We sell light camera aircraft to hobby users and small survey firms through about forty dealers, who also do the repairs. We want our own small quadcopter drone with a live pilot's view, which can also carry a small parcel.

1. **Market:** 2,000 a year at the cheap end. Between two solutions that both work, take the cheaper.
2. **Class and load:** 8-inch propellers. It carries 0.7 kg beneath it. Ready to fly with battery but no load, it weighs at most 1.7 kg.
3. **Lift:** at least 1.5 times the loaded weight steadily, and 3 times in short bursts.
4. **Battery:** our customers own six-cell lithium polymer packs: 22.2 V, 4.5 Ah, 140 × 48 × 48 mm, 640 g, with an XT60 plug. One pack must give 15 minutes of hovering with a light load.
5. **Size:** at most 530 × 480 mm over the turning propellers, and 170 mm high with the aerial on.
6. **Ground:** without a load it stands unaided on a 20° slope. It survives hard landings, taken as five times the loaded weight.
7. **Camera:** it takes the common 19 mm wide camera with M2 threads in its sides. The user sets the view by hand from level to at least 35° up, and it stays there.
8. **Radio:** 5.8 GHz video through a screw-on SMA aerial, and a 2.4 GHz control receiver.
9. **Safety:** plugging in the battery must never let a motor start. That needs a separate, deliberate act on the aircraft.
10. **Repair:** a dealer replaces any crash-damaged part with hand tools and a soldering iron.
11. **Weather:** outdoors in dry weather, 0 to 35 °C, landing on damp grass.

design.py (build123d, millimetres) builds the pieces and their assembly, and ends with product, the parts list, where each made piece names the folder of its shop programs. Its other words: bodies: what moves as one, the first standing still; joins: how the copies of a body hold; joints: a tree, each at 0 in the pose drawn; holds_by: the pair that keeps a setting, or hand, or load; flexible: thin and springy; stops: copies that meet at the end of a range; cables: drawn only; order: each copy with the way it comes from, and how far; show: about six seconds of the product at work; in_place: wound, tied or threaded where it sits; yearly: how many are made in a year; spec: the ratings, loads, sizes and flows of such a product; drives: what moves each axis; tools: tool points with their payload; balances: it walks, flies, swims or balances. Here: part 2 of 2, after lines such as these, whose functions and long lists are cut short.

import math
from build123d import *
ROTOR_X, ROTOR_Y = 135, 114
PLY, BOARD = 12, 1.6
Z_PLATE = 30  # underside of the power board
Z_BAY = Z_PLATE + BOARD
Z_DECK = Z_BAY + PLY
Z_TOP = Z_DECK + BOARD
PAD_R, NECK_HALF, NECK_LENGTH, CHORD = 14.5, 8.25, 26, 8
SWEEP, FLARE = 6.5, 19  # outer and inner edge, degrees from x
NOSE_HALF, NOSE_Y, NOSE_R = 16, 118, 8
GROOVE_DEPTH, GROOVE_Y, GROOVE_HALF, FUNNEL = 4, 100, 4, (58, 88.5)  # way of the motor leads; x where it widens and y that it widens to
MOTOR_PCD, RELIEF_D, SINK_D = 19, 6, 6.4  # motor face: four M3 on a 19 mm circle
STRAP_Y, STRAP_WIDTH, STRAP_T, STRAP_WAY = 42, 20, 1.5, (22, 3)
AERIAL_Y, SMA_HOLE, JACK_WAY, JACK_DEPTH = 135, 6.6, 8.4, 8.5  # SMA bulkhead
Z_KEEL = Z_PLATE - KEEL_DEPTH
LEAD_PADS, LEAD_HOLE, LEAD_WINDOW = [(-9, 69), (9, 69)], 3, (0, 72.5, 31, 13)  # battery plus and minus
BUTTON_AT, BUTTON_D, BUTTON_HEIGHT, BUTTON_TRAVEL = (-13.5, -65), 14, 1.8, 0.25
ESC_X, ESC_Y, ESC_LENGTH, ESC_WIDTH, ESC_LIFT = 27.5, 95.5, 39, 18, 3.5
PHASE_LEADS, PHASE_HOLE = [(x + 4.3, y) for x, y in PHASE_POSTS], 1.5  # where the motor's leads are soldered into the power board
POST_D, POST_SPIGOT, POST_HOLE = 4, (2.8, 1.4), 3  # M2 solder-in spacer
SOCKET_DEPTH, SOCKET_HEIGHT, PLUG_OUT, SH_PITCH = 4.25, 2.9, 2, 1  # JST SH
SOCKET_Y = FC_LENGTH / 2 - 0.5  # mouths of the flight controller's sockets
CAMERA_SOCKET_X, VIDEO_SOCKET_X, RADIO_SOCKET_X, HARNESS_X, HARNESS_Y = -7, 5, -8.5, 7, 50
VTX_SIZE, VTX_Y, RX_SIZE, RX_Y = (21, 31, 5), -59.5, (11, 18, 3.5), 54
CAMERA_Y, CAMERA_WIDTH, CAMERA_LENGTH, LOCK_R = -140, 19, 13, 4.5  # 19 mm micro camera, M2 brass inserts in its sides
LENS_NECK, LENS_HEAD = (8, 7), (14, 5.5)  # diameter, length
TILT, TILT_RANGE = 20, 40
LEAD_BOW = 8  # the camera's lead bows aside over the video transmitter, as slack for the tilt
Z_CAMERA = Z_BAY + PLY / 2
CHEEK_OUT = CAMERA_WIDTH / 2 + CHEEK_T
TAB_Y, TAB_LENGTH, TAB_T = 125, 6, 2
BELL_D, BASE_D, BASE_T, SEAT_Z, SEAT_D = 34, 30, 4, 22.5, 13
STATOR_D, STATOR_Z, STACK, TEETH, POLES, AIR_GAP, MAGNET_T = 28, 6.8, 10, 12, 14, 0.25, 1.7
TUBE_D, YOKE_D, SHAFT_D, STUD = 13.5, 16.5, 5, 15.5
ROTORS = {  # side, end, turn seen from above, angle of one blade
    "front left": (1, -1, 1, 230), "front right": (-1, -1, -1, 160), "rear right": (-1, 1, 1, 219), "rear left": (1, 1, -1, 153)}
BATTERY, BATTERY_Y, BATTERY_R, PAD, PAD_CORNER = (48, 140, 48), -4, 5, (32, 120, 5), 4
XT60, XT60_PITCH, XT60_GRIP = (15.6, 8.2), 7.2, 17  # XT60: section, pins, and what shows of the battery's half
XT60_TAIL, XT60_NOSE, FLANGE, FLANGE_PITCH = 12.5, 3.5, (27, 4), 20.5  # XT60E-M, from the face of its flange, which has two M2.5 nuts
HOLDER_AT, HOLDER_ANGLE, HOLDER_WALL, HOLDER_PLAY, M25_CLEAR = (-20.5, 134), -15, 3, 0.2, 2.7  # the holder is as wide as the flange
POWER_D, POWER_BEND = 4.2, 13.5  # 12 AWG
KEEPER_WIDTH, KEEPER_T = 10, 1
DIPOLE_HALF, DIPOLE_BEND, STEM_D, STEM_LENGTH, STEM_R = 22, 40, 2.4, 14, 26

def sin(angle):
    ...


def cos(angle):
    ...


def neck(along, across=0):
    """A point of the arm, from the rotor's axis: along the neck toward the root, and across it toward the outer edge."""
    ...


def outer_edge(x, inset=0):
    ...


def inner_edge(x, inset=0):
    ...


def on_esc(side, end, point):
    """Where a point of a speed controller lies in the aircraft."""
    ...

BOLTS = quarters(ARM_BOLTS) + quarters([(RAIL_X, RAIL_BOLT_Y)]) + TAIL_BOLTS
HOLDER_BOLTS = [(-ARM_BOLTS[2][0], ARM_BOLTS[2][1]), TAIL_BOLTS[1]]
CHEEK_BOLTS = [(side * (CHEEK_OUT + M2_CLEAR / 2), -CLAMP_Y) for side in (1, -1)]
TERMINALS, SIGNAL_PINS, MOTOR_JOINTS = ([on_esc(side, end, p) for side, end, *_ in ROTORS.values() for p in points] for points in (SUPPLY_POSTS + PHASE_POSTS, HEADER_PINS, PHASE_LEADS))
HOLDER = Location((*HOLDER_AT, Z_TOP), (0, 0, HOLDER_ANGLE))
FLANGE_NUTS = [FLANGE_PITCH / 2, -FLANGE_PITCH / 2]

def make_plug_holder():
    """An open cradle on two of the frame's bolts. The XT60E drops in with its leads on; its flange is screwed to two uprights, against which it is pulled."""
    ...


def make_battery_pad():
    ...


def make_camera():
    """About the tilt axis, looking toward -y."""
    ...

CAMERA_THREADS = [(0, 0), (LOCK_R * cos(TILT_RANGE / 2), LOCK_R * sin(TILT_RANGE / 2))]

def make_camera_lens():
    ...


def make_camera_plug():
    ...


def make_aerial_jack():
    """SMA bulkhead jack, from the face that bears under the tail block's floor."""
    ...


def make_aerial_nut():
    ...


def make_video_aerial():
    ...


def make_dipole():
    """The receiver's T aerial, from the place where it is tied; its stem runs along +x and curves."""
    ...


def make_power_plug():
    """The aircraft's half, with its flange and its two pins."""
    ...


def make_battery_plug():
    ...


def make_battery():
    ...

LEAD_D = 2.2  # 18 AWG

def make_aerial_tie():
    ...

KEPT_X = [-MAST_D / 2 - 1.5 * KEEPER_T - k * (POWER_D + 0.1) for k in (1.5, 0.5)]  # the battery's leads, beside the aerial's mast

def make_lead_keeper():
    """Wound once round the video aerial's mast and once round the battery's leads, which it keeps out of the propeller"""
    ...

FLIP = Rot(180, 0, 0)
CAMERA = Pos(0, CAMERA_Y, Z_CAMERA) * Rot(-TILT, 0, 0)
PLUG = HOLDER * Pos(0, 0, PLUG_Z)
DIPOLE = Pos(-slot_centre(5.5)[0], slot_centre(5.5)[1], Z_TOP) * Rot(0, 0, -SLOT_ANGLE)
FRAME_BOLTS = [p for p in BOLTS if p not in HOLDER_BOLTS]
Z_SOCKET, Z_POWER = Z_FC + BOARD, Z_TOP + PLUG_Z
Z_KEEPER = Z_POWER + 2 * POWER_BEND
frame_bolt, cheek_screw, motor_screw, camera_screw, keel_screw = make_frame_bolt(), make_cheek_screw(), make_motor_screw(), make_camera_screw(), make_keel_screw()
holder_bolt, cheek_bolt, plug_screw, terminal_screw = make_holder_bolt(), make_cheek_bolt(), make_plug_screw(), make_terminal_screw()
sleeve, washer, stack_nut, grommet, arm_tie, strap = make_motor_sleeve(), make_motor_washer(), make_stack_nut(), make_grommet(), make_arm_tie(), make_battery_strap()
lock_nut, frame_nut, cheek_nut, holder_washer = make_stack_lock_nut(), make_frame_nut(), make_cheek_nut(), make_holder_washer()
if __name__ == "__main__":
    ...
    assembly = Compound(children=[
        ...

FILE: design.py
        *[Pos(x, y, Z_TOP) * Rot(0, 0, 30) * cheek_nut for x, y in CHEEK_BOLTS],  # Cheek nut
        CAMERA * make_camera(),  # Camera-1
        CAMERA * Pos(0, 1 - CAMERA_LENGTH / 2 - LENS_NECK[1] - LENS_HEAD[1]) * make_camera_lens(),  # Camera lens-1
        CAMERA * Pos(0, CAMERA_LENGTH / 2) * make_camera_plug(),  # Camera plug-1
        *[CAMERA * Pos(side * CHEEK_OUT, *at) * Rot(0, side * 90, 0) * camera_screw for side in (1, -1) for at in CAMERA_THREADS],  # Camera screw, nylon patch
        Pos(0, AERIAL_Y, Z_BAY + JACK_DEPTH) * make_aerial_jack(),  # Aerial jack-1
        Pos(0, AERIAL_Y, Z_DECK) * make_aerial_nut(),  # Aerial nut-1
        Pos(0, AERIAL_Y, Z_BAY + JACK_DEPTH + 6) * make_video_aerial(),  # Video aerial-1
        DIPOLE * Pos(0, 0, STEM_D / 2) * make_dipole(),  # Receiver aerial-1
        DIPOLE * Rot(0, 0, 90) * make_aerial_tie(),  # Aerial tie-1
        HOLDER * make_plug_holder(),  # Plug holder-1
        *[Pos(x, y, Z_PLATE) * FLIP * holder_bolt for x, y in HOLDER_BOLTS],  # Holder bolt, thread lock
        *[Pos(x, y, Z_TOP + HOLDER_WALL) * holder_washer for x, y in HOLDER_BOLTS],  # Holder washer
        PLUG * make_power_plug(),  # Power plug-1
        *[PLUG * Pos(x, HOLDER_WALL) * Rot(-90, 0, 0) * plug_screw for x in FLANGE_NUTS],  # Plug screw, thread lock
        PLUG * Pos(0, XT60_NOSE) * make_battery_plug(),  # Battery plug-1
        Pos(0, AERIAL_Y, Z_KEEPER) * make_lead_keeper(),  # Lead keeper-1
        Pos(0, 0, Z_TOP) * make_battery_pad(),  # Battery pad-1
        Pos(0, BATTERY_Y, Z_TOP + PAD[2]) * make_battery(),  # Battery-1
        *[Pos(0, end * STRAP_Y, Z_DECK) * strap for end in (-1, 1)],  # Battery strap
    ])


# ================================================================ Product
def copies(name, count, first=1):
    return [f"{name}-{k}" for k in range(first, first + count)]


def of_rotor(k, counts):
    """The copies that belong to rotor k, from each piece's count a rotor."""
    return [copy for name, count in counts.items() for copy in copies(name, count, k * count + 1)]


def thread(d, pitch, start, end, male=False):
    return {"male": male, "d": d, "pitch": pitch, "from": list(start), "to": list(end)}


def xyz(place, *point):
    return tuple((place * Pos(*point)).position)


def heading(place, *way):
    return tuple(Vector(xyz(place, *way)) - place.position)


def cable(d, colour, points, start, end, first_on="frame"):
    """A cable through points, which leaves along start and arrives along end."""
    p = [Vector(q) for q in points]
    ways = [Vector(start), *[(b - a).normalized() * (c - b).length + (c - b).normalized() * (b - a).length for a, b, c in zip(p, p[1:], p[2:])], Vector(end)]
    return {"d": d, "finish": f"{colour} rubber",
            "through": [[first_on if k == 0 else "frame", [round(v, 2) for v in q], [round(v, 3) for v in w.normalized()]] for k, (q, w) in enumerate(zip(p, ways))]}


def motor_lead(side, end, k):
    """Along the neck under the tie, down through the window and the groove, to phase land k; its bared end is bent down into the land's hole."""
    def window(x, across, z):
        return x, (outer_edge(x, CHORD) + inner_edge(x, CHORD)) / 2 + across, z

    lying, landed, (x, y) = PLY + LEAD_D / 2 + 0.05, LEAD_D / 2 + 0.05, on_esc(1, 1, PHASE_LEADS[k + 1])
    dive = [window(86.2, k * 1.7, 12.2), window(80, k * 1.4, 8), window(71, k * 1.7, 2)] if k else [window(86.8, 0, 14), window(78, 0, 9.5), window(70, 0, 4.5)]
    points = [(*neck(BASE_D / 2, k * LEAD_D), lying), (*neck(NECK_LENGTH, k * LEAD_D), lying), *dive, (FUNNEL[0] + 1, GROOVE_Y + k * 2.4, landed + 0.2), (x, y, landed)]
    return cable(LEAD_D, "black", [(side * x, end * y, Z_BAY + z) for x, y, z in points], (-side * cos(SWEEP), -end * sin(SWEEP), 0), (-side, end * 0.4 * (k - 1), 0))


WIRE_D = 0.8  # 28 AWG


def pigtail(pole, colour, bend, angle):
    """From the XT60 over the top plate, and down through its window into the power board."""
    x, y = LEAD_PADS[pole]
    arc = [(x + POWER_BEND * (1 - cos(a)) * cos(angle), y + POWER_BEND * (1 - cos(a)) * sin(angle), Z_POWER - POWER_BEND * (1 - sin(a))) for a in (90, 60, 30, 0)]
    return cable(POWER_D, colour, [xyz(PLUG, (pole - 0.5) * XT60_PITCH, -XT60_TAIL, 0), (*bend, Z_POWER), *arc, (x, y, Z_BAY)], heading(PLUG, 0, -1, 0), (0, 0, -1))


def battery_lead(pole, colour):
    """Up from the plug in the tightest loop that it takes, and straight through the keeper to the pack."""
    across, rise = (pole - 0.5) * XT60_PITCH, (Z_KEEPER - Z_POWER) / 2
    loop = [xyz(PLUG, across + a * a / 6000, XT60_NOSE + XT60_GRIP + rise * sin(a), rise * (1 - cos(a))) for a in (0, 45, 90, 135)]
    run = [(KEPT_X[pole], y, Z_KEEPER) for y in (AERIAL_Y + 14, AERIAL_Y + KEEPER_WIDTH / 2, BATTERY_Y + BATTERY[1] / 2)]
    return cable(POWER_D, colour, loop + run, heading(PLUG, 0, 1, 0), (0, -1, 0))


def ribbon(colours, points, start, end, first_on="frame"):
    """Wires side by side at the plugs' pitch."""
    return [cable(WIRE_D, colour, [(x + (k - (len(colours) - 1) / 2) * SH_PITCH, y, z) for x, y, z in points], start, end, first_on) for k, colour in enumerate(colours)]


Z_WIRE, PLUG_Y, AFT, AHEAD = Z_SOCKET + SOCKET_HEIGHT / 2, SOCKET_Y + PLUG_OUT, (0, 1, 0), (0, -1, 0)
MOTOR = "brushless outrunner motor 2810, 1100 KV, 6S, 40 A, shaft 5"
CAMERA_UNIT = "FPV camera 19 mm, 1200 lines, 5 V 0.6 W"
SWITCH = "low tactile switch 5.2 x 5.2, surface mount, with flat translucent 14 mm cap, 3.4 N"
TURNING = {"Motor bell": 1, "Motor rotor ring": 1, "Motor magnet": POLES, "Motor shaft": 1, "Motor shaft screw": 1, "Motor bearing inner ring": 2}
STANDING = {"Motor base": 1, "Motor stator": 1, "Motor winding": 1, "Motor bearing outer ring": 2}
ON_CONTROLLER = {"Terminal post": 5, "Signal header": 1}
ARMS = ["Mirrored arm-1", "Arm-1", "Mirrored arm-2", "Arm-2"]  # in the order of ROTORS
PROPELLERS = ["CCW propeller-1", "CW propeller-1", "CCW propeller-2", "CW propeller-2"]
RIBS = copies("End rib", 2) + copies("Middle rib", 3)
WOOD = {"material": "plywood", "finish": "plywood"}
PCB = {"material": "FR4", "finish": "black plastic"}
NYLON = {"material": "PA6-GF30", "finish": "black plastic"}
ABOVE, BELOW = [0, 0, 1], [0, 0, -1]


def put(names, way=None, travel=30):
    return {"put": names, "from": list(way), "travel": travel} if way else {"put": names}


product = {
    "name": "8-inch FPV quadcopter drone with a plywood frame",
    "yearly": 2000,
    "pieces": {
        "Arm": {"folder": "arm", **WOOD},
        "Mirrored arm": {"folder": "mirrored_arm", **WOOD},
        "Side rail": {"folder": "side_rail", **WOOD},
        "Tail block": {"folder": "tail_block", **WOOD},
        "Keel": {"folder": "keel", **WOOD},
        "End rib": {"folder": "end_rib", **WOOD},
        "Middle rib": {"folder": "middle_rib", **WOOD},
        "Power board": {"folder": "power_board", **PCB},
        "Top plate": {"folder": "top_plate", **PCB},
        "Speed controller": {"folder": "speed_controller", **PCB},
        "Flight controller": {"folder": "flight_controller", **PCB},
        "CCW propeller": {"folder": "ccw_propeller", **NYLON},
        "CW propeller": {"folder": "cw_propeller", **NYLON},
        "Camera cheek": {"folder": "camera_cheek", **NYLON},
        "Plug holder": {"folder": "plug_holder", "material": "PA6-GF30", "finish": "dark grey plastic"},
        "Battery pad": {"folder": "battery_pad", "material": "rubber EPDM", "finish": "black rubber"},
        "Motor base": {"bought": MOTOR, "material": "aluminium 7075", "finish": "black anodised", "grams": 6.5,
                       "threads": [thread(3, 0.5, (x, y, 0), (x, y, BASE_T)) for x, y in ((MOTOR_PCD / 2 * cos(a), MOTOR_PCD / 2 * sin(a)) for a in range(45, 360, 90))]},
        "Motor stator": {"bought": MOTOR, "material": "electrical steel", "finish": "steel", "grams": 19},
        "Motor winding": {"bought": MOTOR, "material": "copper", "finish": "copper", "grams": 11},
        "Motor bearing outer ring": {"bought": MOTOR, "material": "bearing steel", "finish": "steel", "grams": 1.2},
        "Motor bearing inner ring": {"bought": MOTOR, "material": "bearing steel", "finish": "steel", "grams": 0.6},
        "Motor rotor ring": {"bought": MOTOR, "material": "steel", "finish": "blackened steel", "grams": 9.3},
        "Motor magnet": {"bought": MOTOR, "material": "neodymium", "finish": "nickel", "grams": 0.7},
        "Motor bell": {"bought": MOTOR, "material": "aluminium 7075", "finish": "black anodised", "grams": 3.8},
        "Motor shaft": {"bought": MOTOR, "material": "steel", "finish": "steel", "grams": 5,
                        "threads": [thread(SHAFT_D, 0.8, (0, 0, SEAT_Z + 5), (0, 0, SEAT_Z + STUD), male=True)]},
        "Motor shaft screw": {"bought": MOTOR, "material": "steel", "finish": "blackened steel", "grams": 0.6},
        "Camera": {"bought": CAMERA_UNIT, "material": "ABS", "finish": "black plastic", "grams": 7.5,
                   "threads": [thread(2, 0.4, (side * CAMERA_WIDTH / 2, *at), (side * (CAMERA_WIDTH / 2 - 4), *at)) for side in (1, -1) for at in CAMERA_THREADS]},
        "Camera lens": {"bought": CAMERA_UNIT, "material": "glass", "finish": "clear", "grams": 0.15},
        "Camera plug": {"bought": CAMERA_UNIT, "material": "PA6", "finish": "white plastic", "grams": 0.2},
        "Safety switch": {"bought": SWITCH, "material": "PA6", "finish": "black plastic", "grams": 0.05},
        "Safety button": {"bought": SWITCH, "material": "PC", "finish": "#c8301c plastic", "grams": 0.15},
        "Video transmitter": {"bought": "video transmitter module 5.8 GHz, 9 V 4 W, with heat sink and thermal tape", "material": "aluminium", "finish": "aluminium", "grams": 7},
        "Receiver": {"bought": "radio receiver module 2.4 GHz, 5 V 0.5 W", "material": "FR4", "finish": "blue plastic", "grams": 1.2},
        "Receiver aerial": {"bought": "T dipole antenna 2.4 GHz with coaxial lead", "material": "PVC", "finish": "black plastic", "grams": 1.5},
        "Video aerial": {"bought": "antenna 5.8 GHz, circular, SMA, 100 mm", "material": "PC", "finish": "black plastic", "grams": 9,
                         "threads": [thread(6.35, 0.706, (0, 0, 0), (0, 0, 5))]},
        "Aerial jack": {"bought": "SMA bulkhead jack, right angle, with coaxial lead", "material": "brass", "finish": "gold", "grams": 4,
                        "threads": [thread(6.35, 0.706, (0, 0, 1), (0, 0, 11), male=True)]},
        "Aerial nut": {"bought": "SMA panel nut 1/4-36", "material": "brass", "finish": "gold", "grams": 0.4, "threads": [thread(6.35, 0.706, (0, 0, 0), (0, 0, 1.8))]},
        "Harness socket": {"bought": "JST SH 8-way socket with plug", "material": "PA6", "finish": "white plastic", "grams": 0.3},
        "Radio socket": {"bought": "JST SH 4-way socket with plug", "material": "PA6", "finish": "white plastic", "grams": 0.2},
        "Camera socket": {"bought": "JST SH 3-way socket with plug", "material": "PA6", "finish": "white plastic", "grams": 0.15},
        "Signal header": {"bought": "pin header 1x4, 1.27 mm pitch, gold", "material": "PA6", "finish": "black plastic", "grams": 0.05},
        "Signal socket": {"bought": "low pin socket 1x4, 1.27 mm pitch, 2.1 mm high, gold", "material": "PA6", "finish": "black plastic", "grams": 0.05},
        "Terminal post": {"bought": "solder-in spacer M2 x 3.5, outside 4, brass, tinned", "material": "brass", "finish": "tin", "grams": 0.3,
                          "threads": [thread(2, 0.4, (0, 0, -ESC_LIFT), (0, 0, POST_SPIGOT[1]))]},
        "Capacitor": {"bought": "hybrid polymer electrolytic capacitor 470 uF 35 V, ESR 11 mOhm, 125 C, 10 x 16", "material": "aluminium", "finish": "dark blue plastic", "grams": 2},
        "Power plug": {"bought": "XT60E-M connector, male, with flange, 60 A lasting, 180 A peak", "material": "PA6", "finish": "#c49a4a plastic", "grams": 5.5,
                       "threads": [thread(2.5, 0.45, (x, 0, 0), (x, -FLANGE[1], 0)) for x in FLANGE_NUTS]},
        "Battery plug": {"bought": "XT60 connector, female, 60 A lasting, 180 A peak", "material": "PA6", "finish": "#c49a4a plastic", "grams": 4.5},
        "Battery": {"bought": "lithium polymer battery pack 6S 22.2 V 4.5 Ah 60C, with leads and balance plug for an outside charger", "material": "lithium polymer", "finish": "dark grey plastic", "grams": 640},
        "Battery strap": {"bought": "hook-and-loop battery strap 20 x 250 with buckle", "material": "fabric", "finish": "black fabric", "grams": 5, "flexible": True},
        "Arm tie": {"bought": "cable tie 3.6 x 140, nylon, 180 N", "material": "PA6", "finish": "black plastic", "grams": 0.4, "flexible": True},
        "Aerial tie": {"bought": "cable tie 2.5 x 100, nylon, 80 N", "material": "PA6", "finish": "black plastic", "grams": 0.1, "flexible": True},
        "Lead keeper": {"bought": "hook-and-loop cable tie 10 x 100", "material": "fabric", "finish": "black fabric", "grams": 0.5, "flexible": True},
        "Motor sleeve": {"bought": "plain round spacer 3.2 x 4.5 x 8, brass, nickel-plated", "material": "brass", "finish": "nickel", "grams": 0.53},
        "Camera spacer": {"bought": "aluminium round spacer M3 x 19, threaded, outside 5", "material": "aluminium", "finish": "aluminium", "grams": 0.7,
                          "threads": [thread(3, 0.5, (0, 0, -CAMERA_WIDTH / 2), (0, 0, CAMERA_WIDTH / 2))]},
        "Grommet": {"bought": "silicone damping grommet M3 for a 4 mm hole", "material": "silicone", "finish": "red rubber", "grams": 0.08},
        "Frame bolt, thread lock": {"bought": "ISO7380 M3x18", "finish": "blackened steel"},
        "Holder bolt, thread lock": {"bought": "ISO7380 M3x22", "finish": "blackened steel"},
        "Cheek screw, thread lock": {"bought": "ISO7380 M3x8", "finish": "blackened steel"},
        "Cheek bolt, thread lock": {"bought": "ISO4762 M2x18", "finish": "blackened steel"},
        "Plug screw, thread lock": {"bought": "ISO4762 M2.5x8", "finish": "blackened steel"},
        "Terminal screw, thread lock": {"bought": "ISO7045 M2x6", "finish": "stainless steel"},
        "Motor screw, thread lock": {"bought": "ISO7380 M3x12", "finish": "stainless steel"},
        "Stack screw, thread lock": {"bought": "ISO7380 M3x12", "finish": "blackened steel"},
        "Camera screw, nylon patch": {"bought": "ISO4762 M2x6", "finish": "blackened steel"},
        "Keel screw": {"bought": "TAPPING 2.9x16"},
        "Motor washer": {"bought": "small washer M3, 3.2 x 6 x 0.5, ISO 7092", "material": "stainless steel", "finish": "stainless steel", "grams": 0.08},
        "Holder washer": {"bought": "ISO7089 M3"},
        "Frame nut": {"bought": "ISO4032 M3", "finish": "blackened steel"},
        "Cheek nut": {"bought": "ISO4032 M2", "finish": "blackened steel"},
        "Stack nut": {"bought": "ISO4032 M3"},
        "Stack lock nut": {"bought": "ISO10511 M3"},
        "Propeller nut": {"bought": "ISO7040 M5"},
    },
    "bodies": {
        "frame": ["Power board-1"],
        **{f"{name} rotor": [*of_rotor(k, TURNING), PROPELLERS[k], f"Propeller nut-{k + 1}"] for k, name in enumerate(ROTORS)},
        "camera": ["Camera-1", "Camera lens-1", "Camera plug-1", *copies("Camera screw, nylon patch", 4)],
        "button": ["Safety button-1"],
    },
    "joins": [
        # The arms are only clamped: a broken one draws out sideways once its three bolts are out and its motor's leads are unsoldered from below.
        *[[rib, "Keel-1", "glue"] for rib in RIBS],  # gap-filling epoxy
        *[[part, f"Speed controller-{k + 1}", "solder"] for k in range(4) for part in of_rotor(k, ON_CONTROLLER)],
        *[[part, "Power board-1", "solder"] for part in ("Capacitor-1", "Capacitor-2", "Harness socket-1", "Safety switch-1", *copies("Signal socket", 4))],
        # Each capacitor's can is also bedded in silicone, which takes the shaking off its leads; the bead is not drawn
        *[[part, "Flight controller-1", "solder"] for part in ("Harness socket-2", "Radio socket-1", "Radio socket-2", "Camera socket-1")],
        # Radios and battery pad stick by adhesive film
        ["Video transmitter-1", "Power board-1", "glue"], ["Receiver-1", "Power board-1", "glue"], ["Battery pad-1", "Top plate-1", "glue"],
        ["Battery plug-1", "Power plug-1", "press"],  # held by its sprung contacts, and pulled by hand
        *[[f"Arm tie-{k + 1}", arm, "tie"] for k, arm in enumerate(ARMS)],
        ["Aerial tie-1", "Top plate-1", "tie"], ["Aerial tie-1", "Receiver aerial-1", "tie"], ["Lead keeper-1", "Video aerial-1", "tie"],
        *[[strap, piece, "tie"] for strap in copies("Battery strap", 2) for piece in ("Top plate-1", "Battery-1")],  # closed by hook and loop
    ],
    "joints": [
        *[{"name": name, "type": "hinge", "on": "frame", "moves": f"{name} rotor", "at": [side * ROTOR_X, end * ROTOR_Y, Z_DECK + STATOR_Z + STACK / 2], "axis": [0, 0, turn]}
          for name, (side, end, turn, _) in ROTORS.items()],
        {"name": "camera tilt", "type": "hinge", "on": "frame", "moves": "camera", "at": [0, CAMERA_Y, Z_CAMERA], "axis": [-1, 0, 0], "range": [-TILT, TILT_RANGE - TILT],
         "holds_by": ["Camera cheek-1", "Camera-1"]},
        {"name": "safety button", "type": "slide", "on": "frame", "moves": "button", "at": [*BUTTON_AT, Z_PLATE], "axis": ABOVE, "range": [0, BUTTON_TRAVEL]},
    ],
    "stops": [{"joint": "camera tilt", "at": at, "between": ["Camera screw, nylon patch-2", "Camera cheek-1"]} for at in (-TILT, TILT_RANGE - TILT)],
    # 1100 KV gives 8.7 mN m an ampere: 17 A rated, 40 A at peak. The propeller takes the peak torque at 15,500 rpm, and then lifts 23 N.
    # Each speed controller measures its motor's current and holds it to 40 A, also when the propeller is blocked.
    "drives": [{"joint": name, "by": [f"Motor stator-{k + 1}", f"Motor rotor ring-{k + 1}"], "rated": 0.15, "peak": 0.35, "speed": 93000} for k, name in enumerate(ROTORS)],
    "tools": [{"on": "Keel-1", "at": [0, 0, Z_KEEL], "payload_kg": 0.7}],
    "balances": True,
    # Rails:
    #   battery 22.2 V: pack, XT60, 12 AWG pigtail, power board planes, two terminal posts to each speed controller.
    #     The four drives take 34 A from it at their rated torque and 142 A at peak; the flight controller adds up their currents and allows over 60 A for 10 s.
    #     As on all such aircraft it has no fuse, whose opening would stop every motor at once.
    #   battery 22.2 V, 0.15 A: 0.5 A resettable fuse, safety latch, signal socket, and each speed controller's 10 V gate and 3.3 V logic regulators
    #   battery 22.2 V, 0.5 A: power board, 0.75 A resettable fuse, eight-wire harness, flight controller
    #   9 V, 1 A: step-down converter on the flight controller, four-wire lead, video transmitter
    #   5 V, 1 A: step-down converter on the flight controller; three-wire lead to the camera, four-wire lead to the receiver
    #   3.3 V, 0.3 A: regulator on the flight controller, for processor, inertial sensor, barometer and log memory
    # Each motor, 40 A at peak: three 18 AWG leads, power board, three terminal posts, and the 40 A speed controller in its arm, which senses the rotor on the same leads.
    # Safety button: held for half a second, it turns over a latch on the power board, which needs no firmware and is cleared as soon as the pack is pulled.
    #   Off, the gate drivers have no supply and no motor can turn; on, the button is lit, and the harness tells the flight controller.
    # Throttle signals, and each motor's amperes and temperature: signal socket, power board, harness, flight controller.
    # The firmware of both kinds of controller, with the limits named here, is loaded at the test and is not part of this design.
    # The pack has no protection chip, and nothing cuts a motor at low volts: the flight controller counts the charge used, warns at 21 V and then lowers all four together.
    # Its balance lead, tucked under a strap, is not drawn
    "cables": [
        *[motor_lead(side, end, k) for side, end, *_ in ROTORS.values() for k in (-1, 0, 1)],
        pigtail(0, "red", (-29, 101), 123), pigtail(1, "black", (-20, 100), 134), battery_lead(0, "red"), battery_lead(1, "black"),
        *ribbon(["red", "black", *6 * ["white"]], [(HARNESS_X, PLUG_Y, Z_WIRE), (HARNESS_X, HARNESS_Y - PLUG_OUT, Z_BAY + SOCKET_HEIGHT / 2)], AFT, AFT),
        *ribbon(["red", "black", "white", "yellow"], [(RADIO_SOCKET_X, PLUG_Y, Z_WIRE), (RADIO_SOCKET_X, RX_Y - RX_SIZE[1] / 2, Z_BAY + 2)], AFT, AFT),
        *ribbon(["red", "black", "white", "yellow"], [(VIDEO_SOCKET_X, -PLUG_Y, Z_WIRE), (VIDEO_SOCKET_X, VTX_Y + VTX_SIZE[1] / 2, Z_BAY + 3.5)], AHEAD, AHEAD),
        *ribbon(["red", "black", "yellow"], [xyz(CAMERA, 0, CAMERA_LENGTH / 2 + 3, 0), (0, -TAB_Y, Z_BAY + 1), (-1.5, -NOSE_Y + 3, Z_BAY + 1), (-4.2, -105, Z_BAY + 0.6),
                                             (-6.3, -94, Z_BAY + 0.8), (CAMERA_SOCKET_X, -83, Z_BAY + 4), (CAMERA_SOCKET_X, VTX_Y - VTX_SIZE[1] / 2, Z_WIRE),
                                             (CAMERA_SOCKET_X + LEAD_BOW, VTX_Y, Z_WIRE), (CAMERA_SOCKET_X, VTX_Y + VTX_SIZE[1] / 2, Z_WIRE), (CAMERA_SOCKET_X, -PLUG_Y, Z_WIRE)],
                heading(CAMERA, 0, 1, 0), AFT, first_on="camera"),
        cable(1.4, "grey", [(5, VTX_Y + VTX_SIZE[1] / 2, Z_BAY + 1), (5, -25, Z_BAY + 1), (5, 25, Z_BAY + 1), (4.5, 36, Z_BAY + 1), (0, 48, Z_BAY + 1), (0, 62, Z_BAY + 1), (5, 78, Z_BAY + 1),
                            (5.6, 92, Z_BAY + 1), (4.6, 105, Z_BAY + 1.2), (0.5, 118, Z_BAY + 2.6), (0, AERIAL_Y - 9, Z_BAY + JACK_DEPTH - 5.5)], AFT, AFT),
        cable(1.1, "black", [(-13, RX_Y + RX_SIZE[1] / 2, Z_BAY + 2), (-13.8, 67.5, Z_BAY + 6), (-14, 69.5, Z_TOP - 0.8), (-18, 71, Z_TOP + 2), (-26, 74, Z_TOP + 0.8), (-42, 83, Z_TOP + 0.6),
                             (-54, 83.5, Z_TOP + 0.6), (-64, 89, Z_TOP + 0.6), (-71, 89.5, Z_TOP + 0.8), xyz(DIPOLE, -4, 0, STEM_D / 2)], AFT, heading(DIPOLE, 1, 0, 0)),
    ],
    # The motor's leads are laid in the open groove before an arm goes on, and soldered from below. The XT60E, on its soldered leads, passes up through the top plate's window.
    # All bare joints are lacquered after the test. None of this is a step here
    "order": [
        put(["Power board-1"]),
        put(["Harness socket-1", "Capacitor-1", "Capacitor-2", *copies("Signal socket", 4)], ABOVE),
        put(["Safety switch-1", "Safety button-1"], BELOW),
        *[{"group": f"{name} controller", "steps": [put([f"Speed controller-{k + 1}"]), put(of_rotor(k, ON_CONTROLLER), BELOW)]} for k, name in enumerate(ROTORS)],
        *[put([f"@{name} controller"], ABOVE) for name in ROTORS],
        put(copies("Terminal screw, thread lock", len(TERMINALS)), BELOW),
        put(copies("Stack screw, thread lock", 4), BELOW), put(copies("Stack nut", 4), ABOVE),
        put(["Video transmitter-1", "Receiver-1"], ABOVE),
        {"group": "controller", "steps": [put(["Flight controller-1"]), put(["Harness socket-2", "Radio socket-1", "Radio socket-2", "Camera socket-1"], ABOVE), put(copies("Grommet", 4), ABOVE)]},
        put(["@controller"], ABOVE),
        put(copies("Stack lock nut", 4), ABOVE),
        put(copies("Frame bolt, thread lock", len(FRAME_BOLTS)) + copies("Holder bolt, thread lock", 2), BELOW),
        {"group": "skid", "steps": [put(["Keel-1"]), put(RIBS, ABOVE)]},
        put(["@skid"], BELOW, 40),
        put(copies("Keel screw", 4), ABOVE),
        put(copies("Side rail", 2), ABOVE),
        *[{"group": f"{name} arm", "steps": [
            put([ARMS[k]]), put(of_rotor(k, STANDING) + of_rotor(k, TURNING), ABOVE, 40),
            *[put(of_rotor(k, {piece: 4}), BELOW) for piece in ("Motor sleeve", "Motor washer", "Motor screw, thread lock")],
            {"put": [f"Arm tie-{k + 1}"], "in_place": "tied"}]} for k, name in enumerate(ROTORS)],
        *[put([f"@{name} arm"], ABOVE) for name in ROTORS],
        put(["Tail block-1"], ABOVE), put(["Aerial jack-1"], BELOW), put(["Aerial nut-1"], ABOVE),
        {"group": "nose", "steps": [
            put(["Camera cheek-1"]), put(["Camera spacer-1"], (-1, 0, 0)), put(["Camera-1", "Camera lens-1", "Camera plug-1"], (-1, 0, 0)), put(["Camera cheek-2"], (-1, 0, 0)),
            put(["Cheek screw, thread lock-1", *copies("Camera screw, nylon patch", 2)], (1, 0, 0)), put(["Cheek screw, thread lock-2", *copies("Camera screw, nylon patch", 2, 3)], (-1, 0, 0))]},
        put(["@nose"], ABOVE),
        put(["Top plate-1"], ABOVE, 60),
        put(["Plug holder-1"], ABOVE), put(copies("Holder washer", 2), ABOVE), put(copies("Frame nut", len(BOLTS)), ABOVE),
        put(copies("Cheek bolt, thread lock", 2), BELOW), put(copies("Cheek nut", 2), ABOVE),
        put(["Power plug-1"], ABOVE), put(copies("Plug screw, thread lock", 2), heading(PLUG, 0, 1, 0)),
        put(["Receiver aerial-1", "Video aerial-1", "Battery pad-1"], ABOVE),
        {"put": ["Aerial tie-1"], "in_place": "tied"},
        put(["Battery-1"], ABOVE, 60),
        {"put": copies("Battery strap", 2), "in_place": "threaded"},
        put(PROPELLERS, ABOVE), put(copies("Propeller nut", 4), ABOVE),
        put(["Battery plug-1"], heading(PLUG, 0, 1, 0)),
        {"put": ["Lead keeper-1"], "in_place": "tied"},
    ],
    "show": [
        {"move": {"camera tilt": -TILT}, "seconds": 0.7},
        {"move": {"camera tilt": TILT_RANGE - TILT, "safety button": BUTTON_TRAVEL}, "seconds": 0.9},
        {"move": {"safety button": 0, **{name: 360 for name in ROTORS}}, "seconds": 1.2},
        {"move": {name: 2880 for name in ROTORS}, "seconds": 3.2, "steady": True},
    ],
    "spec": {"grams": 1500, "volts": 22.2, "watts": 270, "run_hours": 0.25, "rpm": 15500},
}
